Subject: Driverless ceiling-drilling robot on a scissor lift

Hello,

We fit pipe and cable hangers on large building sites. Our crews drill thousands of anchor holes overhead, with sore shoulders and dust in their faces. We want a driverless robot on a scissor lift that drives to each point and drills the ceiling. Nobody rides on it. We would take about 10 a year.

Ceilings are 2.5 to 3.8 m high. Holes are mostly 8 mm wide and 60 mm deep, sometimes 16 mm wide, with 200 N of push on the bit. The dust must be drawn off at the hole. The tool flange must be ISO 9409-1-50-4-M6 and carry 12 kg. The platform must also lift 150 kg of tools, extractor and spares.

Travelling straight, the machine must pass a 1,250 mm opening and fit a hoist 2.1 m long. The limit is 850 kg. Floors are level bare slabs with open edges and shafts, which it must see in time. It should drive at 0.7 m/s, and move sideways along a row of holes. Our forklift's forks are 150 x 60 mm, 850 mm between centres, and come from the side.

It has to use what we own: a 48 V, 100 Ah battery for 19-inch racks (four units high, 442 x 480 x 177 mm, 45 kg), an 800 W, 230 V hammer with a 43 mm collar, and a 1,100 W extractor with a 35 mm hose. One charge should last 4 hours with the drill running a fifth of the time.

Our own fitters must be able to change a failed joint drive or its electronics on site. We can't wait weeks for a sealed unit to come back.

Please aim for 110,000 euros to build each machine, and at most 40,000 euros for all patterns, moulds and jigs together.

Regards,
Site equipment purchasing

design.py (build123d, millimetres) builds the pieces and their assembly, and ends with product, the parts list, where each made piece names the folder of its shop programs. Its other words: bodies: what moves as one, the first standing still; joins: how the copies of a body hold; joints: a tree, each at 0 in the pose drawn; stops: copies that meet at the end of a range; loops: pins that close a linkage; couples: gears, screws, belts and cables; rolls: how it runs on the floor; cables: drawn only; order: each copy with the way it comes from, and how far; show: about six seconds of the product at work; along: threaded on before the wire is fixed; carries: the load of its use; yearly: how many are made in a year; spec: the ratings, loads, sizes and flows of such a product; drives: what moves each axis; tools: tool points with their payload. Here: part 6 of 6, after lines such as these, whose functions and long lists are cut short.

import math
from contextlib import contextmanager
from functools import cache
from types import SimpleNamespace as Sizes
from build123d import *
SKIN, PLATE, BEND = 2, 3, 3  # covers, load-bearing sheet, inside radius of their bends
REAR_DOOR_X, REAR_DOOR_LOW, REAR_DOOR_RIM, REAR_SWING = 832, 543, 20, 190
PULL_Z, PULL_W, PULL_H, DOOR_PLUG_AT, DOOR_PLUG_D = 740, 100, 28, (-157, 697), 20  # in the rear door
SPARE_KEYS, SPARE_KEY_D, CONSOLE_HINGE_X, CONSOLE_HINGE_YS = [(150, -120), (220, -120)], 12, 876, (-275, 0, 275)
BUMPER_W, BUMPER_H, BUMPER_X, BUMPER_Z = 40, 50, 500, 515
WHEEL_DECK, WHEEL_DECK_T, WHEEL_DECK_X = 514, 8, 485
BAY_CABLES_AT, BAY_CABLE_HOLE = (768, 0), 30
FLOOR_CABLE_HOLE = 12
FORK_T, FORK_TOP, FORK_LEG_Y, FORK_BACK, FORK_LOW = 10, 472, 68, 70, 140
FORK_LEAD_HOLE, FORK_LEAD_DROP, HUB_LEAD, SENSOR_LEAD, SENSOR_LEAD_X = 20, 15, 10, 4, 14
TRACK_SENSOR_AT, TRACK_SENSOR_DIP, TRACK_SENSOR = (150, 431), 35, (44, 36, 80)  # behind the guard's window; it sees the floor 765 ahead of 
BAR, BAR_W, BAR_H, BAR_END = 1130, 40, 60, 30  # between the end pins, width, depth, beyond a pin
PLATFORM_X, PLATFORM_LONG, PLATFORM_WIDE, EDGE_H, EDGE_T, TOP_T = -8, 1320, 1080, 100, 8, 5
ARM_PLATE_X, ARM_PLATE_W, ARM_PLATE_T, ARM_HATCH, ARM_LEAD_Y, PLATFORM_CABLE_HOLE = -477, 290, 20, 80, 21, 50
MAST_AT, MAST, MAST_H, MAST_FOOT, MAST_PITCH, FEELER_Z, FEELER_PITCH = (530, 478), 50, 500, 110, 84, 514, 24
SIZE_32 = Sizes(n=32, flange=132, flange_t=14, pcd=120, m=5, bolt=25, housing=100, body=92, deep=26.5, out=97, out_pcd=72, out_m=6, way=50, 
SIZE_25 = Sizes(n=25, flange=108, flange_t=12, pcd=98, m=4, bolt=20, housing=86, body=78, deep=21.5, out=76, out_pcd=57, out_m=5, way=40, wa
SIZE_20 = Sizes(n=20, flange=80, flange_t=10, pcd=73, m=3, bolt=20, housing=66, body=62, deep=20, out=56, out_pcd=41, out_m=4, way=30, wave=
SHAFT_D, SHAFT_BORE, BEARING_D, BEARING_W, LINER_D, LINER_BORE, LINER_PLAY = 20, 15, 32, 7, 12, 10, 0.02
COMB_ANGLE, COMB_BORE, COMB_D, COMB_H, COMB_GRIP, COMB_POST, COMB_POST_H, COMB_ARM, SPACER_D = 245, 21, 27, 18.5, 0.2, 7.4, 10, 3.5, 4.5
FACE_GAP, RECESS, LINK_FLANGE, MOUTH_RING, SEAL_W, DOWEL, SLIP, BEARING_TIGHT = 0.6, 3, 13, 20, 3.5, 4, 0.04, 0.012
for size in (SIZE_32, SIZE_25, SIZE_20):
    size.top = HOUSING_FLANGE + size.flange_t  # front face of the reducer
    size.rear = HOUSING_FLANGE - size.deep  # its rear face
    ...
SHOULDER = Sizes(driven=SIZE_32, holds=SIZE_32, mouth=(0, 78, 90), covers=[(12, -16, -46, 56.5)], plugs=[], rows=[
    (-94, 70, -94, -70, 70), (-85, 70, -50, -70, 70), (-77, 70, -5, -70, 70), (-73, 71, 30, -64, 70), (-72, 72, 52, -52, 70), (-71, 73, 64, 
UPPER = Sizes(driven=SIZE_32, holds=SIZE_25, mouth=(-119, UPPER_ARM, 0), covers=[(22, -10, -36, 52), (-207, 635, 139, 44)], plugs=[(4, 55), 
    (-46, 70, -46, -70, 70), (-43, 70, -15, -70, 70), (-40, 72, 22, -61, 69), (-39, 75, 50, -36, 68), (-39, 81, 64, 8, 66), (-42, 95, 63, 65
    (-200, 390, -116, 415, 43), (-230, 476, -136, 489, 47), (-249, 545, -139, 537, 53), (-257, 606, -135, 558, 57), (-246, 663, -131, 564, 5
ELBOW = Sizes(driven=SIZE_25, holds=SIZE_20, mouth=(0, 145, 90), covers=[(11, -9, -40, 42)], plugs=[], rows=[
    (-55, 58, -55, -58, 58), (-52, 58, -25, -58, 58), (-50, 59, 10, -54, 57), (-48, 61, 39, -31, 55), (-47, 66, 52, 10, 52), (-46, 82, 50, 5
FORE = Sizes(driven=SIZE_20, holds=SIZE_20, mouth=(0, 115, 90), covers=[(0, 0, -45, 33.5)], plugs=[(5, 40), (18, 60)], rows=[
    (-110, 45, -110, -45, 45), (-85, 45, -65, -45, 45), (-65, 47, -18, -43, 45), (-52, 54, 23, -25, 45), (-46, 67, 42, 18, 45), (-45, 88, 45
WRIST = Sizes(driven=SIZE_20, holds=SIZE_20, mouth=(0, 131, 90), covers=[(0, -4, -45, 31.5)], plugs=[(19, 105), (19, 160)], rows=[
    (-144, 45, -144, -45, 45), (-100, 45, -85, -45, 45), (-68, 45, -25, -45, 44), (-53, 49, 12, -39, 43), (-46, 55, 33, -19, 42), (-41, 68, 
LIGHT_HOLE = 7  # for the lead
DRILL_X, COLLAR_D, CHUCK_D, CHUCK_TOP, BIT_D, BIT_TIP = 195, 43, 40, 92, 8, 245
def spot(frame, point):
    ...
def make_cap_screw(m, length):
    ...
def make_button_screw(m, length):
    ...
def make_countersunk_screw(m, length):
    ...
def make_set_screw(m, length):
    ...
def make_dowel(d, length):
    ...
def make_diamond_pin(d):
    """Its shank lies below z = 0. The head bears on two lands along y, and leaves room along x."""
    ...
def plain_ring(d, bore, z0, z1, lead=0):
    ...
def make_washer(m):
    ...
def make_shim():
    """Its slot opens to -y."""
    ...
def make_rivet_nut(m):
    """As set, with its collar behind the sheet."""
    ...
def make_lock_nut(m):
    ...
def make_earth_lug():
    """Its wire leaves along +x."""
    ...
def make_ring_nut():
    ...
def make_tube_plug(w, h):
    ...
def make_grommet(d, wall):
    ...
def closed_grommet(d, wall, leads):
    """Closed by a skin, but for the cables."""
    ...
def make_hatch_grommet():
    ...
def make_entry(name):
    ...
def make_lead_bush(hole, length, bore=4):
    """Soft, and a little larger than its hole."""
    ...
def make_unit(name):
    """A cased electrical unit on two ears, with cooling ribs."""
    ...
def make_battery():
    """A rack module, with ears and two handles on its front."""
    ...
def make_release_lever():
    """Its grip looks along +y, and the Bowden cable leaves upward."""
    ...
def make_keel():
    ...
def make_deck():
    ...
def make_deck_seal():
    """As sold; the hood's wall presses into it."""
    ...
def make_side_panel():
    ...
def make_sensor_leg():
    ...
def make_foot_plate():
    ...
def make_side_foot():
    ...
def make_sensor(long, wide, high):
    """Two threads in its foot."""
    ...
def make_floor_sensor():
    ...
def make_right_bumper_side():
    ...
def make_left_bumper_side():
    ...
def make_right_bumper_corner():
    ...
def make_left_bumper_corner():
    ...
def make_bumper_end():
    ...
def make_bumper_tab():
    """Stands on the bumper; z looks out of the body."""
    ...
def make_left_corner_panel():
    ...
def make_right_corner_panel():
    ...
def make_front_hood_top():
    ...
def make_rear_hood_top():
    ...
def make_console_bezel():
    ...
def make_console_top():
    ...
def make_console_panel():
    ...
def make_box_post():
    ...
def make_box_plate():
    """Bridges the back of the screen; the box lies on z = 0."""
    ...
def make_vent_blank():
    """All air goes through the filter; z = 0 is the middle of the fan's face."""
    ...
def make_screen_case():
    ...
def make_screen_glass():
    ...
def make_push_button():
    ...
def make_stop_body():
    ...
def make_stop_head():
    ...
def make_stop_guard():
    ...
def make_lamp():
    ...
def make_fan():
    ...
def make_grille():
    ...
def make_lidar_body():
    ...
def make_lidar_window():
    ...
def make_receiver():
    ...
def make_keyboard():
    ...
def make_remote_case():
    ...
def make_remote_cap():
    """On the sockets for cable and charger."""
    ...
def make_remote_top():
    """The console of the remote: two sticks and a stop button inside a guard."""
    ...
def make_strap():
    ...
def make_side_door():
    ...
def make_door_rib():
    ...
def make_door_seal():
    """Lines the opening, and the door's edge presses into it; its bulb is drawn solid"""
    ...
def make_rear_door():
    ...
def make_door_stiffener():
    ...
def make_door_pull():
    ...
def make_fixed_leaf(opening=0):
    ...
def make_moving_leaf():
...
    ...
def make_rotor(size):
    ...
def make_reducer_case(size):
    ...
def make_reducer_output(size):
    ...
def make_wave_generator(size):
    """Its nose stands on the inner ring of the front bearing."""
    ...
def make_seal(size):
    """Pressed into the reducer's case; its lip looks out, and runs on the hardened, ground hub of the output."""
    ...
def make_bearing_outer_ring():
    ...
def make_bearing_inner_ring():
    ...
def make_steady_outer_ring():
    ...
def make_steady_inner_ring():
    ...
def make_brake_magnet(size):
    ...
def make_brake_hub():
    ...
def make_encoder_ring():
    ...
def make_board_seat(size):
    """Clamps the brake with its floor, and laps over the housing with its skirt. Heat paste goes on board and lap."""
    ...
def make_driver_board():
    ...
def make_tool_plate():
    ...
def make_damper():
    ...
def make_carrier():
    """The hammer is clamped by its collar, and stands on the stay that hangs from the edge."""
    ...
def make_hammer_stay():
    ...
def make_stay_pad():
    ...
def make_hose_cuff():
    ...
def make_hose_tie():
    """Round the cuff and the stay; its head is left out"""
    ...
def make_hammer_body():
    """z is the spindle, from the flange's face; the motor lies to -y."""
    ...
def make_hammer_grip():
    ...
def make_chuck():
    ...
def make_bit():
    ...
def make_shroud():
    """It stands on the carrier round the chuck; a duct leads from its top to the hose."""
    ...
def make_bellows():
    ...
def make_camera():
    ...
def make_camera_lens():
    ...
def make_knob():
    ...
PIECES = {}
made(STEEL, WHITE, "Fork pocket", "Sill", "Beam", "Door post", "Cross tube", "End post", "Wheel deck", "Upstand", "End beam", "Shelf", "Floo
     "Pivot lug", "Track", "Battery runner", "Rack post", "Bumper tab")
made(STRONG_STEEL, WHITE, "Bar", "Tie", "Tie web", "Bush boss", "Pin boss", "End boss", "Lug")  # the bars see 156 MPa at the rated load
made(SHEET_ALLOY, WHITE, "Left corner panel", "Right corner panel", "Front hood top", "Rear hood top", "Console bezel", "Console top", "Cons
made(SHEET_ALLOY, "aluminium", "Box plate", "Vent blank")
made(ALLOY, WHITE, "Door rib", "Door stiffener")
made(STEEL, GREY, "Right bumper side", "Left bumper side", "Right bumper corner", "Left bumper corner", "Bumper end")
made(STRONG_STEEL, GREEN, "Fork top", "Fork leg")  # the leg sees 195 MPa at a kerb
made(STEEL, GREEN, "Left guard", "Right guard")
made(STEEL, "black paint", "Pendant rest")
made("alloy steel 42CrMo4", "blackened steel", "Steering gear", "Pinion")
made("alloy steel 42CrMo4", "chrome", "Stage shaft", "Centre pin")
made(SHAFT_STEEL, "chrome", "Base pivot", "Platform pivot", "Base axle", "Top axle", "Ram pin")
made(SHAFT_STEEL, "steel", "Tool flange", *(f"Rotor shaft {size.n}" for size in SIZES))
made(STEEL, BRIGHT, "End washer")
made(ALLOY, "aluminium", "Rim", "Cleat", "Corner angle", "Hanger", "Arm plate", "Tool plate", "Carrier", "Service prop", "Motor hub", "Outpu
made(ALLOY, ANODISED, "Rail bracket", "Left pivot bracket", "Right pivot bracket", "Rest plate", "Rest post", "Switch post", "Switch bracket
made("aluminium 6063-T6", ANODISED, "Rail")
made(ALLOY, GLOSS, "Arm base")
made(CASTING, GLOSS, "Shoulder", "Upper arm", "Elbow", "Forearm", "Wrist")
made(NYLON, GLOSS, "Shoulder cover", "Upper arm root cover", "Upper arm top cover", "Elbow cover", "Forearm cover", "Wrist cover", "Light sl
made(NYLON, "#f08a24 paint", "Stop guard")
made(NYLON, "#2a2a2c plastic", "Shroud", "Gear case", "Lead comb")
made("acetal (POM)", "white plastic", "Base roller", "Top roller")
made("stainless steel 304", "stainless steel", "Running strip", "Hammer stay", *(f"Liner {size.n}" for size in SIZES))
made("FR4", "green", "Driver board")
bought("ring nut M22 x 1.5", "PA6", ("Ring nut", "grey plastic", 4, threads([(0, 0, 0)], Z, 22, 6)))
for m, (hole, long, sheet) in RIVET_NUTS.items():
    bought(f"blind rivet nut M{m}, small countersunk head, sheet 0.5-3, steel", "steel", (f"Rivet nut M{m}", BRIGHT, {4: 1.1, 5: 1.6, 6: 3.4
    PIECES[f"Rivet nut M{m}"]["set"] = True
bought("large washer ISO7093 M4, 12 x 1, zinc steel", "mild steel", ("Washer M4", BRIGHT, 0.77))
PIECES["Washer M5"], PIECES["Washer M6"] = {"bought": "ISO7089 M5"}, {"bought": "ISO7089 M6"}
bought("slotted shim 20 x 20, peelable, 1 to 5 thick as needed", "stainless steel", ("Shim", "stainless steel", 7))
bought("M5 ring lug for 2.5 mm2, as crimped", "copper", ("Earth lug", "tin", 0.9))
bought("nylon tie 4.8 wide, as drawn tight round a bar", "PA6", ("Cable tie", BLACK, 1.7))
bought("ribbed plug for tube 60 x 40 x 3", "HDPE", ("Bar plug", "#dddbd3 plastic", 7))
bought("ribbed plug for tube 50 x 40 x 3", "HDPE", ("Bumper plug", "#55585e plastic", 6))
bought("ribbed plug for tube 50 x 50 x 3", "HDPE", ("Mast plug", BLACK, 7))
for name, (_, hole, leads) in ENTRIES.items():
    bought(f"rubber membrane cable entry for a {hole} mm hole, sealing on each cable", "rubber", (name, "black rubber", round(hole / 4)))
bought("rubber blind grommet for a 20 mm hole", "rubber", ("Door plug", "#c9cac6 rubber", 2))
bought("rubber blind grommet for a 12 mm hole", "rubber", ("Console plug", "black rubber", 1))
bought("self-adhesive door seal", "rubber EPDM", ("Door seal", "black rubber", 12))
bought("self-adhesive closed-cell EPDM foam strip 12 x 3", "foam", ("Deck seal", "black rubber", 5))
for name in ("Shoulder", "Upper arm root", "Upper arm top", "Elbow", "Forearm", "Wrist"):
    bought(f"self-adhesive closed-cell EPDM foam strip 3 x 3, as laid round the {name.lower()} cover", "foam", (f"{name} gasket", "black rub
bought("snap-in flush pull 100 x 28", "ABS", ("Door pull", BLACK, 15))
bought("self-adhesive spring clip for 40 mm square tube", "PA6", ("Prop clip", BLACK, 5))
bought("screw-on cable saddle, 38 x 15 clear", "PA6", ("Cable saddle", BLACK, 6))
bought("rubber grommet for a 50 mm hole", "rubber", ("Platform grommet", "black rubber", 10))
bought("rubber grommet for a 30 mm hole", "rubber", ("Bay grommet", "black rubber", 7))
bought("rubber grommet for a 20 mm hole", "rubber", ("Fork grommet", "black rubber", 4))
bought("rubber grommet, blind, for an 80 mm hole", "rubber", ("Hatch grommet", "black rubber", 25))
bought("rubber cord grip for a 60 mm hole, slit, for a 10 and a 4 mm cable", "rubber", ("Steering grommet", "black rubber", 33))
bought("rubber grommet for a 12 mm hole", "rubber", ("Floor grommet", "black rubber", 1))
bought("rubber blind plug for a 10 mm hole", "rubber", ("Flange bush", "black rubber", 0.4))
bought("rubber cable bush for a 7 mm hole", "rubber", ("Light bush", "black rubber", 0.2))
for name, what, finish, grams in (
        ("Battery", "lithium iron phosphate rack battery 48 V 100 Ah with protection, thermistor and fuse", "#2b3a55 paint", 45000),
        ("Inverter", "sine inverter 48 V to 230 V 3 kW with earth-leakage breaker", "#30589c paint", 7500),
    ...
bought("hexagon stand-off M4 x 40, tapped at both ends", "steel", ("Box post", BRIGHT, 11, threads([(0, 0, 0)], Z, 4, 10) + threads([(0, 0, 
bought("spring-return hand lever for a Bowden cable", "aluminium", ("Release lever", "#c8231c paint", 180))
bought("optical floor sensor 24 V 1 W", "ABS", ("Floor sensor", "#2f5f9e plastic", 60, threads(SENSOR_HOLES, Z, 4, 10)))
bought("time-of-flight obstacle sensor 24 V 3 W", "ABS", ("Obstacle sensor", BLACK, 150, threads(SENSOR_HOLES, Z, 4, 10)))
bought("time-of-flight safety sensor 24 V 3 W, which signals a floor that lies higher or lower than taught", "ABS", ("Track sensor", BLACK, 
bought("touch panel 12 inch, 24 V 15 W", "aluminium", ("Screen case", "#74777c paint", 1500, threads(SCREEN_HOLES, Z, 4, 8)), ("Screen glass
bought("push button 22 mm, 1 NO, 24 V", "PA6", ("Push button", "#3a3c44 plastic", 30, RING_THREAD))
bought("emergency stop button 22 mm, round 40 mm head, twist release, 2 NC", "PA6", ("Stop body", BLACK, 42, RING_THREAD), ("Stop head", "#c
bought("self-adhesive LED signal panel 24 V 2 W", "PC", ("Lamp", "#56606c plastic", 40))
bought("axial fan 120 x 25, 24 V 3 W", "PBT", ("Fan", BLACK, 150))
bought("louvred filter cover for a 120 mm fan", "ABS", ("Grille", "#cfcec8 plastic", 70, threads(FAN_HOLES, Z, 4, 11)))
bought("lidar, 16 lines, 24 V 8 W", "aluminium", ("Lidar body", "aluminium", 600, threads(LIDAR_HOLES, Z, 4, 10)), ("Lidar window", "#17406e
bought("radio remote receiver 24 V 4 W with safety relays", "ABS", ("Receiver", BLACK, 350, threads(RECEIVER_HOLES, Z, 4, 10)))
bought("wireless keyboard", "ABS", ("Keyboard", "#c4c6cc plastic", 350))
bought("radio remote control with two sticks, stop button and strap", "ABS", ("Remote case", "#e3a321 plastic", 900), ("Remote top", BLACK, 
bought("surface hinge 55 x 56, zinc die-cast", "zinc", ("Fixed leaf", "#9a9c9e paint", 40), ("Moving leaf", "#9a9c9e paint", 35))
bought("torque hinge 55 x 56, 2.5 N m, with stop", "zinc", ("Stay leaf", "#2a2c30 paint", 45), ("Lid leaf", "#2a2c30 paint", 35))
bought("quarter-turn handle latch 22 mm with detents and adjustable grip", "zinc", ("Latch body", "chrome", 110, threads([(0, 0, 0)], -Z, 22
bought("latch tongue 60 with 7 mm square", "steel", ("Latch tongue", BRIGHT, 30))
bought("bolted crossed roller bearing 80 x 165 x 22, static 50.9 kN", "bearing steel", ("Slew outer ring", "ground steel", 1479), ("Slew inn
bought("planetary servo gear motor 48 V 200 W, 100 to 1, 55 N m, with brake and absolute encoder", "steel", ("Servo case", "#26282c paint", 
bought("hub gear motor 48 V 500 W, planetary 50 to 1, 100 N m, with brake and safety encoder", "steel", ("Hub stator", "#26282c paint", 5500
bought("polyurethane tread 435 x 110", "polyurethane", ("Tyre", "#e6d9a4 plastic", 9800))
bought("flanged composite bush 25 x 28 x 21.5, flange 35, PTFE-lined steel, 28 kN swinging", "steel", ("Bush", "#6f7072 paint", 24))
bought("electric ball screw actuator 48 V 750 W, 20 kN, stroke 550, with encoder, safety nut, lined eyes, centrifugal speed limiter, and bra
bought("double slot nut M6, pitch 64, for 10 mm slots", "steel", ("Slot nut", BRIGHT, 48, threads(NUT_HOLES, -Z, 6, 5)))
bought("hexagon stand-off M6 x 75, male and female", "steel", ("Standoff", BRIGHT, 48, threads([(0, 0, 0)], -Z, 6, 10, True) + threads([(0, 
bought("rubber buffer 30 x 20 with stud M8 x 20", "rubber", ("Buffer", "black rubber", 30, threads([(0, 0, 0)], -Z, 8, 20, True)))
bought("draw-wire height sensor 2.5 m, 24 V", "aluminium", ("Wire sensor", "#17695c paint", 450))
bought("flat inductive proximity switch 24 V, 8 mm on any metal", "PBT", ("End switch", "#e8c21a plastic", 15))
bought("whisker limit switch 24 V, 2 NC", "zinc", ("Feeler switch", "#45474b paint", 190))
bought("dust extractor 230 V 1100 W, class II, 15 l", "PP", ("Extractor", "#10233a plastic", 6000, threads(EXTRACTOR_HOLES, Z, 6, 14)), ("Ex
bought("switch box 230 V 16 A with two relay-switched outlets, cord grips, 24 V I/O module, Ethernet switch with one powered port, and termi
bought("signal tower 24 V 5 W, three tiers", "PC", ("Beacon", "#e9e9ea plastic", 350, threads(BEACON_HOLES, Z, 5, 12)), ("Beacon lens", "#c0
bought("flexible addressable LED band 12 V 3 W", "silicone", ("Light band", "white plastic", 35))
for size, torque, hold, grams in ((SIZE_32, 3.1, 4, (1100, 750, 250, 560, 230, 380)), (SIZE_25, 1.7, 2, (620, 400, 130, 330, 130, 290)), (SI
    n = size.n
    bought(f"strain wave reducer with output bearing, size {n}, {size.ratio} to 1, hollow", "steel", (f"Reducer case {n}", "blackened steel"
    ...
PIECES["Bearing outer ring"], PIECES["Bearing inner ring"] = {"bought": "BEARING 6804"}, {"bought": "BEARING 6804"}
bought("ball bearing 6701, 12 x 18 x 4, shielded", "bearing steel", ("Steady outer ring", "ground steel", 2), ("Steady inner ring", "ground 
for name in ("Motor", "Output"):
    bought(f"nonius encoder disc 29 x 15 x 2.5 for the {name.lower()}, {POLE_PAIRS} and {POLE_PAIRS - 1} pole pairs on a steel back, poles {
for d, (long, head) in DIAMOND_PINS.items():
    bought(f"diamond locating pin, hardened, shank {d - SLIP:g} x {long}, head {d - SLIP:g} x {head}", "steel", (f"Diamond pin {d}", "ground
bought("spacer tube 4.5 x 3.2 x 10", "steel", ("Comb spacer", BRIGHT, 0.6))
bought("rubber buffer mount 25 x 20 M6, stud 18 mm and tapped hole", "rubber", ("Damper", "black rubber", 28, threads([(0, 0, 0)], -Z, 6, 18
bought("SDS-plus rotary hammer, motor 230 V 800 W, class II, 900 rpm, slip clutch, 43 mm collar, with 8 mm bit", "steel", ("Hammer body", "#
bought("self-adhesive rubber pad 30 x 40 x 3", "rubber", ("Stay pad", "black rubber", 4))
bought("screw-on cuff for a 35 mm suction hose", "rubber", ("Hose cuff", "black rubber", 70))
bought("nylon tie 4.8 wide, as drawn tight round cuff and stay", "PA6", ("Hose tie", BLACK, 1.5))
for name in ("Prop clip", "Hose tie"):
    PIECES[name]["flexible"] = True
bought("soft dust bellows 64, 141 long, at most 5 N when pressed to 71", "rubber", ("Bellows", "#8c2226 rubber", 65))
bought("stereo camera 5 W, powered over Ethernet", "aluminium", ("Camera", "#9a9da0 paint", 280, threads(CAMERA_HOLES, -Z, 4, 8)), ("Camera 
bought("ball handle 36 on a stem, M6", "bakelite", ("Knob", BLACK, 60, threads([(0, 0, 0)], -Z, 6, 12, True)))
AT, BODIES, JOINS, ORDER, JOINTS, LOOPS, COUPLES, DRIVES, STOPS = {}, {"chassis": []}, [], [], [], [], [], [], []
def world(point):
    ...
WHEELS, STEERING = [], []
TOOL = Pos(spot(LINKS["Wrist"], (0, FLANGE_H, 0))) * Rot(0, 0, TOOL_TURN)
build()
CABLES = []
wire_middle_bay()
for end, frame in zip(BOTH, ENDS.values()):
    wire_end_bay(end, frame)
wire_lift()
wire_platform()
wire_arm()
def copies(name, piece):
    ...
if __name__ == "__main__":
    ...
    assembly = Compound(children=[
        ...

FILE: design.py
        *copies("Keel", make_keel()),  # Keel
        *copies("Sensor leg", make_sensor_leg()),  # Sensor leg
        *copies("Foot plate", make_foot_plate()),  # Foot plate
        *copies("Side foot", make_side_foot()),  # Side foot
        *copies("Side panel", make_side_panel()),  # Side panel
        *copies("Deck", make_deck()),  # Deck
        *copies("Pivot lug", make_pivot_lug()),  # Pivot lug
        *copies("Track", make_track()),  # Track
        *copies("Running strip", make_running_strip()),  # Running strip
        *copies("Rivet nut M6", make_rivet_nut(6)),  # Rivet nut M6
        *copies("Rivet nut M5", make_rivet_nut(5)),  # Rivet nut M5
        *copies("Rivet nut M4", make_rivet_nut(4)),  # Rivet nut M4
        *copies("Bay grommet", make_grommet(BAY_CABLE_HOLE, WHEEL_DECK_T)),  # Bay grommet
        *copies("Floor grommet", make_grommet(FLOOR_CABLE_HOLE, PLATE)),  # Floor grommet
        *copies("Earth lug", make_earth_lug()),  # Earth lug
        *copies("Cap screw M5x12", make_cap_screw(5, 12)),  # Cap screw M5x12
        *copies("Inverter", make_unit("Inverter")),  # Inverter
        *copies("Cap screw M6x16", make_cap_screw(6, 16)),  # Cap screw M6x16
        *copies("Computer", make_unit("Computer")),  # Computer
        *copies("Cap screw M5x16", make_cap_screw(5, 16)),  # Cap screw M5x16
        *copies("Tilt sensor", make_unit("Tilt sensor")),  # Tilt sensor
        *copies("Lift driver", make_unit("Lift driver")),  # Lift driver
        *copies("Arm controller", make_unit("Arm controller")),  # Arm controller
        *copies("Power box", make_unit("Power box")),  # Power box
        *copies("Safety controller", make_unit("Safety controller")),  # Safety controller
        *copies("Release lever", make_release_lever()),  # Release lever
        *copies("Battery", make_battery()),  # Battery
        *copies("Washer M6", make_washer(6)),  # Washer M6
        *copies("Cap screw M6x12", make_cap_screw(6, 12)),  # Cap screw M6x12
        *copies("Wheel driver", make_unit("Wheel driver")),  # Wheel driver
        *copies("Cap screw M5x10", make_cap_screw(5, 10)),  # Cap screw M5x10
        *copies("Bay module", make_unit("Bay module")),  # Bay module
        *copies("Floor sensor", make_floor_sensor()),  # Floor sensor
        *copies("Button screw M4x10", make_button_screw(4, 10)),  # Button screw M4x10
        *copies("Obstacle sensor", make_sensor(*TRACK_SENSOR)),  # Obstacle sensor
        *copies("Right bumper side", make_right_bumper_side()),  # Right bumper side
        *copies("Right bumper corner", make_right_bumper_corner()),  # Right bumper corner
        *copies("Bumper end", make_bumper_end()),  # Bumper end
        *copies("Left bumper corner", make_left_bumper_corner()),  # Left bumper corner
        *copies("Left bumper side", make_left_bumper_side()),  # Left bumper side
        *copies("Bumper tab", make_bumper_tab()),  # Bumper tab
        *copies("Bumper plug", make_tube_plug(BUMPER_W, BUMPER_H)),  # Bumper plug
        *copies("Shim", make_shim()),  # Shim
        *copies("Cap screw M6x20", make_cap_screw(6, 20)),  # Cap screw M6x20
        *copies("Washer M4", make_washer(4)),  # Washer M4
        *copies("Button screw M4x20", make_button_screw(4, 20)),  # Button screw M4x20
        *copies("Slew outer ring", make_slew_outer_ring()),  # Slew outer ring
        *copies("Slew inner ring", make_slew_inner_ring()),  # Slew inner ring
        *copies("Cap screw M5x25", make_cap_screw(5, 25)),  # Cap screw M5x25
        *copies("Servo case", make_servo_case()),  # Servo case
        *copies("Servo shaft", make_servo_shaft()),  # Servo shaft
        *copies("Pinion", make_pinion()),  # Pinion
        *copies("Set screw M5x8", make_set_screw(5, 8)),  # Set screw M5x8
        *copies("Gear case", make_gear_case()),  # Gear case
        *copies("Steering gear", make_steering_gear()),  # Steering gear
        *copies("Steering grommet", make_steering_grommet()),  # Steering grommet
        *copies("Fork top", make_fork_top()),  # Fork top
        *copies("Fork leg", make_fork_leg()),  # Fork leg
        *copies("Left guard", make_left_guard()),  # Left guard
        *copies("Fork grommet", make_grommet(FORK_LEAD_HOLE, FORK_T)),  # Fork grommet
        *copies("Track sensor", make_track_sensor()),  # Track sensor
        *copies("Button screw M4x16", make_button_screw(4, 16)),  # Button screw M4x16
        *copies("Cap screw M5x45", make_cap_screw(5, 45)),  # Cap screw M5x45
        *copies("Hub stator", make_hub_stator()),  # Hub stator
        *copies("Hub drum", make_hub_drum()),  # Hub drum
        *copies("Hub cap", make_hub_cap()),  # Hub cap
        *copies("Rim", make_rim()),  # Rim
        *copies("Tyre", make_tyre()),  # Tyre
        *copies("Cap screw M8x20", make_cap_screw(8, 20)),  # Cap screw M8x20
        *copies("Right guard", make_right_guard()),  # Right guard
        *copies("Rail", make_rail()),  # Rail
        *copies("Slot nut", make_slot_nut()),  # Slot nut
        *copies("Left pivot bracket", make_left_pivot_bracket()),  # Left pivot bracket
        *copies("Rail bracket", make_rail_bracket()),  # Rail bracket
        *copies("Rest plate", make_rest_plate()),  # Rest plate
        *copies("Rest post", make_rest_post()),  # Rest post
        *copies("Countersunk screw M6x20", make_countersunk_screw(6, 20)),  # Countersunk screw M6x20
        *copies("Buffer", make_buffer()),  # Buffer
        *copies("Wire sensor", make_wire_sensor()),  # Wire sensor
        *copies("Prop clip", make_prop_clip()),  # Prop clip
        *copies("Service prop", make_service_prop()),  # Service prop
        *copies("Right pivot bracket", make_right_pivot_bracket()),  # Right pivot bracket
        *copies("Switch post", make_switch_post()),  # Switch post
        *copies("Switch bracket", make_switch_bracket()),  # Switch bracket
        *copies("Cap screw M3x10", make_cap_screw(3, 10)),  # Cap screw M3x10
        *copies("End switch", make_end_switch()),  # End switch
        *copies("Cap screw M3x8", make_cap_screw(3, 8)),  # Cap screw M3x8
        *copies("Pendant rest", make_pendant_rest()),  # Pendant rest
        *copies("Deck grommet", make_entry("Deck grommet")),  # Deck grommet
        *copies("Feed grommet", make_entry("Feed grommet")),  # Feed grommet
        *copies("Mains grommet", make_entry("Mains grommet")),  # Mains grommet
        *copies("Bar", make_bar()),  # Bar
        *copies("Bush boss", make_bush_boss()),  # Bush boss
        *copies("Tie", make_tie()),  # Tie
        *copies("Lug", make_lug()),  # Lug
        *copies("Tie web", make_tie_web()),  # Tie web
        *copies("Bush", make_bush()),  # Bush
        *copies("Bar plug", make_tube_plug(BAR_W, BAR_H)),  # Bar plug
        *copies("Centre pin", make_centre_pin()),  # Centre pin
        *copies("Stage shaft", make_stage_shaft()),  # Stage shaft
        *copies("Pin boss", make_pin_boss()),  # Pin boss
        *copies("End boss", make_end_boss()),  # End boss
        *copies("End washer", make_end_washer()),  # End washer
        *copies("Button screw M8x20", make_button_screw(8, 20)),  # Button screw M8x20
        *copies("Set screw M6x10", make_set_screw(6, 10)),  # Set screw M6x10
        *copies("Ram barrel", make_ram_barrel()),  # Ram barrel
        *copies("Ram rod", make_ram_rod()),  # Ram rod
        *copies("Ram pin", make_ram_pin()),  # Ram pin
        *copies("Set screw M6x20", make_set_screw(6, 20)),  # Set screw M6x20
        *copies("Base axle", make_base_axle()),  # Base axle
        *copies("Base roller", make_base_roller()),  # Base roller
        *copies("Top axle", make_top_axle()),  # Top axle
        *copies("Top roller", make_top_roller()),  # Top roller
        *copies("Base pivot", make_base_pivot()),  # Base pivot
        *copies("Cable tie", make_cable_tie()),  # Cable tie
        *copies("Platform top", make_platform_top()),  # Platform top
        *copies("Left channel", make_left_channel()),  # Left channel
        *copies("Right channel", make_right_channel()),  # Right channel
        *copies("Countersunk screw M5x12", make_countersunk_screw(5, 12)),  # Countersunk screw M5x12
        *copies("Arm plate", make_arm_plate()),  # Arm plate
        *copies("Cap screw M8x25", make_cap_screw(8, 25)),  # Cap screw M8x25
        *copies("Hanger", make_hanger()),  # Hanger
        *copies("Cap screw M8x30", make_cap_screw(8, 30)),  # Cap screw M8x30
        *copies("Standoff", make_standoff()),  # Standoff
        *copies("Side plate", make_side_plate()),  # Side plate
        *copies("Corner angle", make_corner_angle()),  # Corner angle
        *copies("Countersunk screw M6x16", make_countersunk_screw(6, 16)),  # Countersunk screw M6x16
        *copies("Mast foot", make_mast_foot()),  # Mast foot
        *copies("Mast", make_mast()),  # Mast
        *copies("Mast plug", make_tube_plug(MAST, MAST)),  # Mast plug
        *copies("Feeler plate", make_feeler_plate()),  # Feeler plate
        *copies("Feeler switch", make_feeler_switch()),  # Feeler switch
        *copies("Cap screw M4x40", make_cap_screw(4, 40)),  # Cap screw M4x40
        *copies("Cleat", make_cleat()),  # Cleat
        *copies("End plate", make_end_plate()),  # End plate
        *copies("Countersunk screw M5x20", make_countersunk_screw(5, 20)),  # Countersunk screw M5x20
        *copies("Platform grommet", make_grommet(PLATFORM_CABLE_HOLE, TOP_T)),  # Platform grommet
        *copies("Cable saddle", make_cable_saddle()),  # Cable saddle
        *copies("Button screw M4x8", make_button_screw(4, 8)),  # Button screw M4x8
        *copies("Hatch grommet", make_hatch_grommet()),  # Hatch grommet
        *copies("Lock nut M5", make_lock_nut(5)),  # Lock nut M5
        *copies("Extractor", make_extractor()),  # Extractor
        *copies("Extractor band", make_extractor_band()),  # Extractor band
        *copies("Tool box", make_tool_box()),  # Tool box
        *copies("Beacon", make_beacon()),  # Beacon
        *copies("Beacon lens", make_beacon_lens()),  # Beacon lens
        *copies("Platform pivot", make_platform_pivot()),  # Platform pivot
        *copies("Dowel 4x20", make_dowel(4, 20)),  # Dowel 4x20
        *copies("Arm base", make_arm_base()),  # Arm base
        *copies("Diamond pin 3", make_diamond_pin(3)),  # Diamond pin 3
        *copies("Housing 32", make_housing(SIZE_32)),  # Housing 32
        *copies("Bearing outer ring", make_bearing_outer_ring()),  # Bearing outer ring
        *copies("Bearing inner ring", make_bearing_inner_ring()),  # Bearing inner ring
        *copies("Rotor shaft 32", make_rotor_shaft(SIZE_32)),  # Rotor shaft 32
        *copies("Stator 32", make_stator(SIZE_32)),  # Stator 32
        *copies("Rotor 32", make_rotor(SIZE_32)),  # Rotor 32
        *copies("Shield 32", make_shield(SIZE_32)),  # Shield 32
        *copies("Reducer case 32", make_reducer_case(SIZE_32)),  # Reducer case 32
        *copies("Reducer output 32", make_reducer_output(SIZE_32)),  # Reducer output 32
        *copies("Wave generator 32", make_wave_generator(SIZE_32)),  # Wave generator 32
        *copies("Liner 32", make_liner(SIZE_32)),  # Liner 32
        *copies("Steady outer ring", make_steady_outer_ring()),  # Steady outer ring
        *copies("Steady inner ring", make_steady_inner_ring()),  # Steady inner ring
        *copies("Brake magnet 32", make_brake_magnet(SIZE_32)),  # Brake magnet 32
        *copies("Brake hub 32", make_brake_hub()),  # Brake hub 32
        *copies("Motor hub", make_motor_hub()),  # Motor hub
        *copies("Motor ring", make_encoder_ring()),  # Motor ring
        *copies("Board seat 32", make_board_seat(SIZE_32)),  # Board seat 32
        *copies("Driver board", make_driver_board()),  # Driver board
        *copies("Cap screw M3x30", make_cap_screw(3, 30)),  # Cap screw M3x30
        *copies("Output hub", make_output_hub()),  # Output hub
        *copies("Output ring", make_encoder_ring()),  # Output ring
        *copies("Set screw M3x4", make_set_screw(3, 4)),  # Set screw M3x4
        *copies("Lead comb", make_lead_comb()),  # Lead comb
        *copies("Comb spacer", plain_ring(SPACER_D, 3.2, 0, COMB_POST_H)),  # Comb spacer
        *copies("Cap screw M3x40", make_cap_screw(3, 40)),  # Cap screw M3x40
        *copies("Seal 32", make_seal(SIZE_32)),  # Seal 32
        *copies("Diamond pin 4", make_diamond_pin(4)),  # Diamond pin 4
        *copies("Shoulder", make_shoulder()),  # Shoulder
        *copies("Upper arm", make_upper_arm()),  # Upper arm
        *copies("Housing 25", make_housing(SIZE_25)),  # Housing 25
        *copies("Rotor shaft 25", make_rotor_shaft(SIZE_25)),  # Rotor shaft 25
        *copies("Stator 25", make_stator(SIZE_25)),  # Stator 25
        *copies("Rotor 25", make_rotor(SIZE_25)),  # Rotor 25
        *copies("Shield 25", make_shield(SIZE_25)),  # Shield 25
        *copies("Reducer case 25", make_reducer_case(SIZE_25)),  # Reducer case 25
        *copies("Reducer output 25", make_reducer_output(SIZE_25)),  # Reducer output 25
        *copies("Wave generator 25", make_wave_generator(SIZE_25)),  # Wave generator 25
        *copies("Liner 25", make_liner(SIZE_25)),  # Liner 25
        *copies("Brake magnet 25", make_brake_magnet(SIZE_25)),  # Brake magnet 25
        *copies("Brake hub 25", make_brake_hub()),  # Brake hub 25
        *copies("Board seat 25", make_board_seat(SIZE_25)),  # Board seat 25
        *copies("Cap screw M4x20", make_cap_screw(4, 20)),  # Cap screw M4x20
        *copies("Seal 25", make_seal(SIZE_25)),  # Seal 25
        *copies("Elbow", make_elbow()),  # Elbow
        *copies("Cap screw M5x20", make_cap_screw(5, 20)),  # Cap screw M5x20
        *copies("Housing 20", make_housing(SIZE_20)),  # Housing 20
        *copies("Rotor shaft 20", make_rotor_shaft(SIZE_20)),  # Rotor shaft 20
        *copies("Stator 20", make_stator(SIZE_20)),  # Stator 20
        *copies("Rotor 20", make_rotor(SIZE_20)),  # Rotor 20
        *copies("Shield 20", make_shield(SIZE_20)),  # Shield 20
        *copies("Reducer case 20", make_reducer_case(SIZE_20)),  # Reducer case 20
        *copies("Reducer output 20", make_reducer_output(SIZE_20)),  # Reducer output 20
        *copies("Wave generator 20", make_wave_generator(SIZE_20)),  # Wave generator 20
        *copies("Liner 20", make_liner(SIZE_20)),  # Liner 20
        *copies("Brake magnet 20", make_brake_magnet(SIZE_20)),  # Brake magnet 20
        *copies("Brake hub 20", make_brake_hub()),  # Brake hub 20
        *copies("Board seat 20", make_board_seat(SIZE_20)),  # Board seat 20
        *copies("Cap screw M3x20", make_cap_screw(3, 20)),  # Cap screw M3x20
        *copies("Seal 20", make_seal(SIZE_20)),  # Seal 20
        *copies("Forearm", make_forearm()),  # Forearm
        *copies("Light bush", make_lead_bush(LIGHT_HOLE, 4)),  # Light bush
        *copies("Light band", make_light_band()),  # Light band
        *copies("Light sleeve", make_light_sleeve()),  # Light sleeve
        *copies("Countersunk screw M3x8", make_countersunk_screw(3, 8)),  # Countersunk screw M3x8
        *copies("Cap screw M4x16", make_cap_screw(4, 16)),  # Cap screw M4x16
        *copies("Wrist", make_wrist()),  # Wrist
        *copies("Shoulder cover", make_shoulder_cover()),  # Shoulder cover
        *copies("Shoulder gasket", make_gasket(SHOULDER)),  # Shoulder gasket
        *copies("Cap screw M4x10", make_cap_screw(4, 10)),  # Cap screw M4x10
        *copies("Upper arm root cover", make_upper_arm_root_cover()),  # Upper arm root cover

        *copies("Upper arm root gasket", make_gasket(UPPER)),  # Upper arm root gasket
        *copies("Upper arm top cover", make_upper_arm_top_cover()),  # Upper arm top cover
        *copies("Upper arm top gasket", make_gasket(UPPER, 1)),  # Upper arm top gasket
        *copies("Countersunk screw M3x6", make_countersunk_screw(3, 6)),  # Countersunk screw M3x6
        *copies("Elbow cover", make_elbow_cover()),  # Elbow cover
        *copies("Elbow gasket", make_gasket(ELBOW)),  # Elbow gasket
        *copies("Forearm cover", make_forearm_cover()),  # Forearm cover
        *copies("Forearm gasket", make_gasket(FORE)),  # Forearm gasket
        *copies("Wrist cover", make_wrist_cover()),  # Wrist cover
        *copies("Wrist gasket", make_gasket(WRIST)),  # Wrist gasket
        *copies("Tool flange", make_tool_flange()),  # Tool flange
        *copies("Flange bush", make_lead_bush(LINER_BORE, FLANGE_T - 5 - RECESS, 0)),  # Flange bush
        *copies("Diamond pin 6", make_diamond_pin(6)),  # Diamond pin 6
        *copies("Tool plate", make_tool_plate()),  # Tool plate
        *copies("Damper", make_damper()),  # Damper
        *copies("Lock nut M6", make_lock_nut(6)),  # Lock nut M6
        *copies("Carrier", make_carrier()),  # Carrier
        *copies("Hammer body", make_hammer_body()),  # Hammer body
        *copies("Hammer grip", make_hammer_grip()),  # Hammer grip
        *copies("Chuck", make_chuck()),  # Chuck
        *copies("Bit", make_bit()),  # Bit
        *copies("Cap screw M6x25", make_cap_screw(6, 25)),  # Cap screw M6x25
        *copies("Shroud", make_shroud()),  # Shroud
        *copies("Bellows", make_bellows()),  # Bellows
        *copies("Camera", make_camera()),  # Camera
        *copies("Camera lens", make_camera_lens()),  # Camera lens
        *copies("Knob", make_knob()),  # Knob
        *copies("Hammer stay", make_hammer_stay()),  # Hammer stay
        *copies("Stay pad", make_stay_pad()),  # Stay pad
        *copies("Hose cuff", make_hose_cuff()),  # Hose cuff
        *copies("Hose tie", make_hose_tie()),  # Hose tie
        *copies("Door seal", make_door_seal()),  # Door seal
        *copies("Side door", make_side_door()),  # Side door
        *copies("Door rib", make_door_rib()),  # Door rib
        *copies("Latch body", make_latch_body()),  # Latch body
        *copies("Latch handle", make_latch_handle()),  # Latch handle
        *copies("Ring nut", make_ring_nut()),  # Ring nut
        *copies("Latch tongue", make_latch_tongue()),  # Latch tongue
        *copies("Fixed leaf", make_fixed_leaf()),  # Fixed leaf
        *copies("Moving leaf", make_moving_leaf()),  # Moving leaf
        *copies("Button screw M4x12", make_button_screw(4, 12)),  # Button screw M4x12
        *copies("Deck seal", make_deck_seal()),  # Deck seal
        *copies("Left corner panel", make_left_corner_panel()),  # Left corner panel
        *copies("Right corner panel", make_right_corner_panel()),  # Right corner panel
        *copies("Front hood top", make_front_hood_top()),  # Front hood top
        *copies("Console bezel", make_console_bezel()),  # Console bezel
        *copies("Console panel", make_console_panel()),  # Console panel
        *copies("Console top", make_console_top()),  # Console top
        *copies("Screen case", make_screen_case()),  # Screen case
        *copies("Screen glass", make_screen_glass()),  # Screen glass
        *copies("Push button", make_push_button()),  # Push button
        *copies("Console plug", closed_grommet(SPARE_KEY_D, SKIN, [])),  # Console plug
        *copies("Box post", make_box_post()),  # Box post
        *copies("Box plate", make_box_plate()),  # Box plate
        *copies("Hood box", make_unit("Hood box")),  # Hood box
        *copies("Lidar body", make_lidar_body()),  # Lidar body
        *copies("Lidar window", make_lidar_window()),  # Lidar window
        *copies("Receiver", make_receiver()),  # Receiver
        *copies("Grille", make_grille()),  # Grille
        *copies("Vent blank", make_vent_blank()),  # Vent blank
        *copies("Fan", make_fan()),  # Fan
        *copies("Cap screw M4x35", make_cap_screw(4, 35)),  # Cap screw M4x35
        *copies("Lamp", make_lamp()),  # Lamp
        *copies("Stop guard", make_stop_guard()),  # Stop guard
        *copies("Stop body", make_stop_body()),  # Stop body
        *copies("Stop head", make_stop_head()),  # Stop head
        *copies("Button screw M5x8", make_button_screw(5, 8)),  # Button screw M5x8
        *copies("Button screw M5x12", make_button_screw(5, 12)),  # Button screw M5x12
        *copies("Washer M5", make_washer(5)),  # Washer M5
        *copies("Button screw M5x16", make_button_screw(5, 16)),  # Button screw M5x16
        *copies("Rear hood top", make_rear_hood_top()),  # Rear hood top
        *copies("Rear door", make_rear_door()),  # Rear door
        *copies("Door stiffener", make_door_stiffener()),  # Door stiffener
        *copies("Door pull", make_door_pull()),  # Door pull
        *copies("Door plug", closed_grommet(DOOR_PLUG_D, SKIN, [])),  # Door plug
        *copies("Stay leaf", make_fixed_leaf(270 - REAR_SWING)),  # Stay leaf
        *copies("Lid leaf", make_moving_leaf()),  # Lid leaf
        *copies("Keyboard", make_keyboard()),  # Keyboard
        *copies("Remote case", make_remote_case()),  # Remote case
        *copies("Remote top", make_remote_top()),  # Remote top
        *copies("Remote cap", make_remote_cap()),  # Remote cap
        *copies("Strap", make_strap()),  # Strap
    ])

product = {
    "name": "Ceiling drilling robot on a scissor lift",
    "yearly": 10,
    "pieces": PIECES,
    "bodies": BODIES,
    "joins": JOINS,
    "joints": JOINTS,
    "stops": STOPS,
    "loops": LOOPS,
    "couples": COUPLES,
    "drives": DRIVES,
    "rolls": {"along": [1, 0, 0], "wheels": WHEELS, "driven_by": WHEELS[0][0]},
    "tools": [{"on": "Tool flange-1", "at": world(TOOL.position), "payload_kg": 12}],
    "cables": CABLES,
    "order": ORDER,
    "show": [{"move": dict.fromkeys(STEERING, 30), "seconds": 0.6},
             {"move": dict.fromkeys(STEERING, 0), "seconds": 0.6},
             {"move": {"front left wheel": 120}, "seconds": 0.9},
             {"move": {"lift": 180}, "seconds": 1.3},
             {"move": {"J1": 40, "J2": 20, "J3": -35, "J4": 20}, "seconds": 0.9},
             {"move": {"J4": 0, "J5": 15, "J6": 20}, "seconds": 0.6},
             {"move": {"lift": 200, "drill": 1800}, "seconds": 1.2, "steady": True}],
    "carries": [{"on": ["Platform top-1"], "newtons": 1500}],
    "spec": {"grams": 670000, "volts": 48,
             "mates": [["Battery-1", "rack 19"]],
             "loads": [{"on": "Bit-1", "newtons": 200, "way": [0, 0, -1], "at": world(spot(TOOL, (DRILL_X, 0, BIT_TIP)))}]},
}
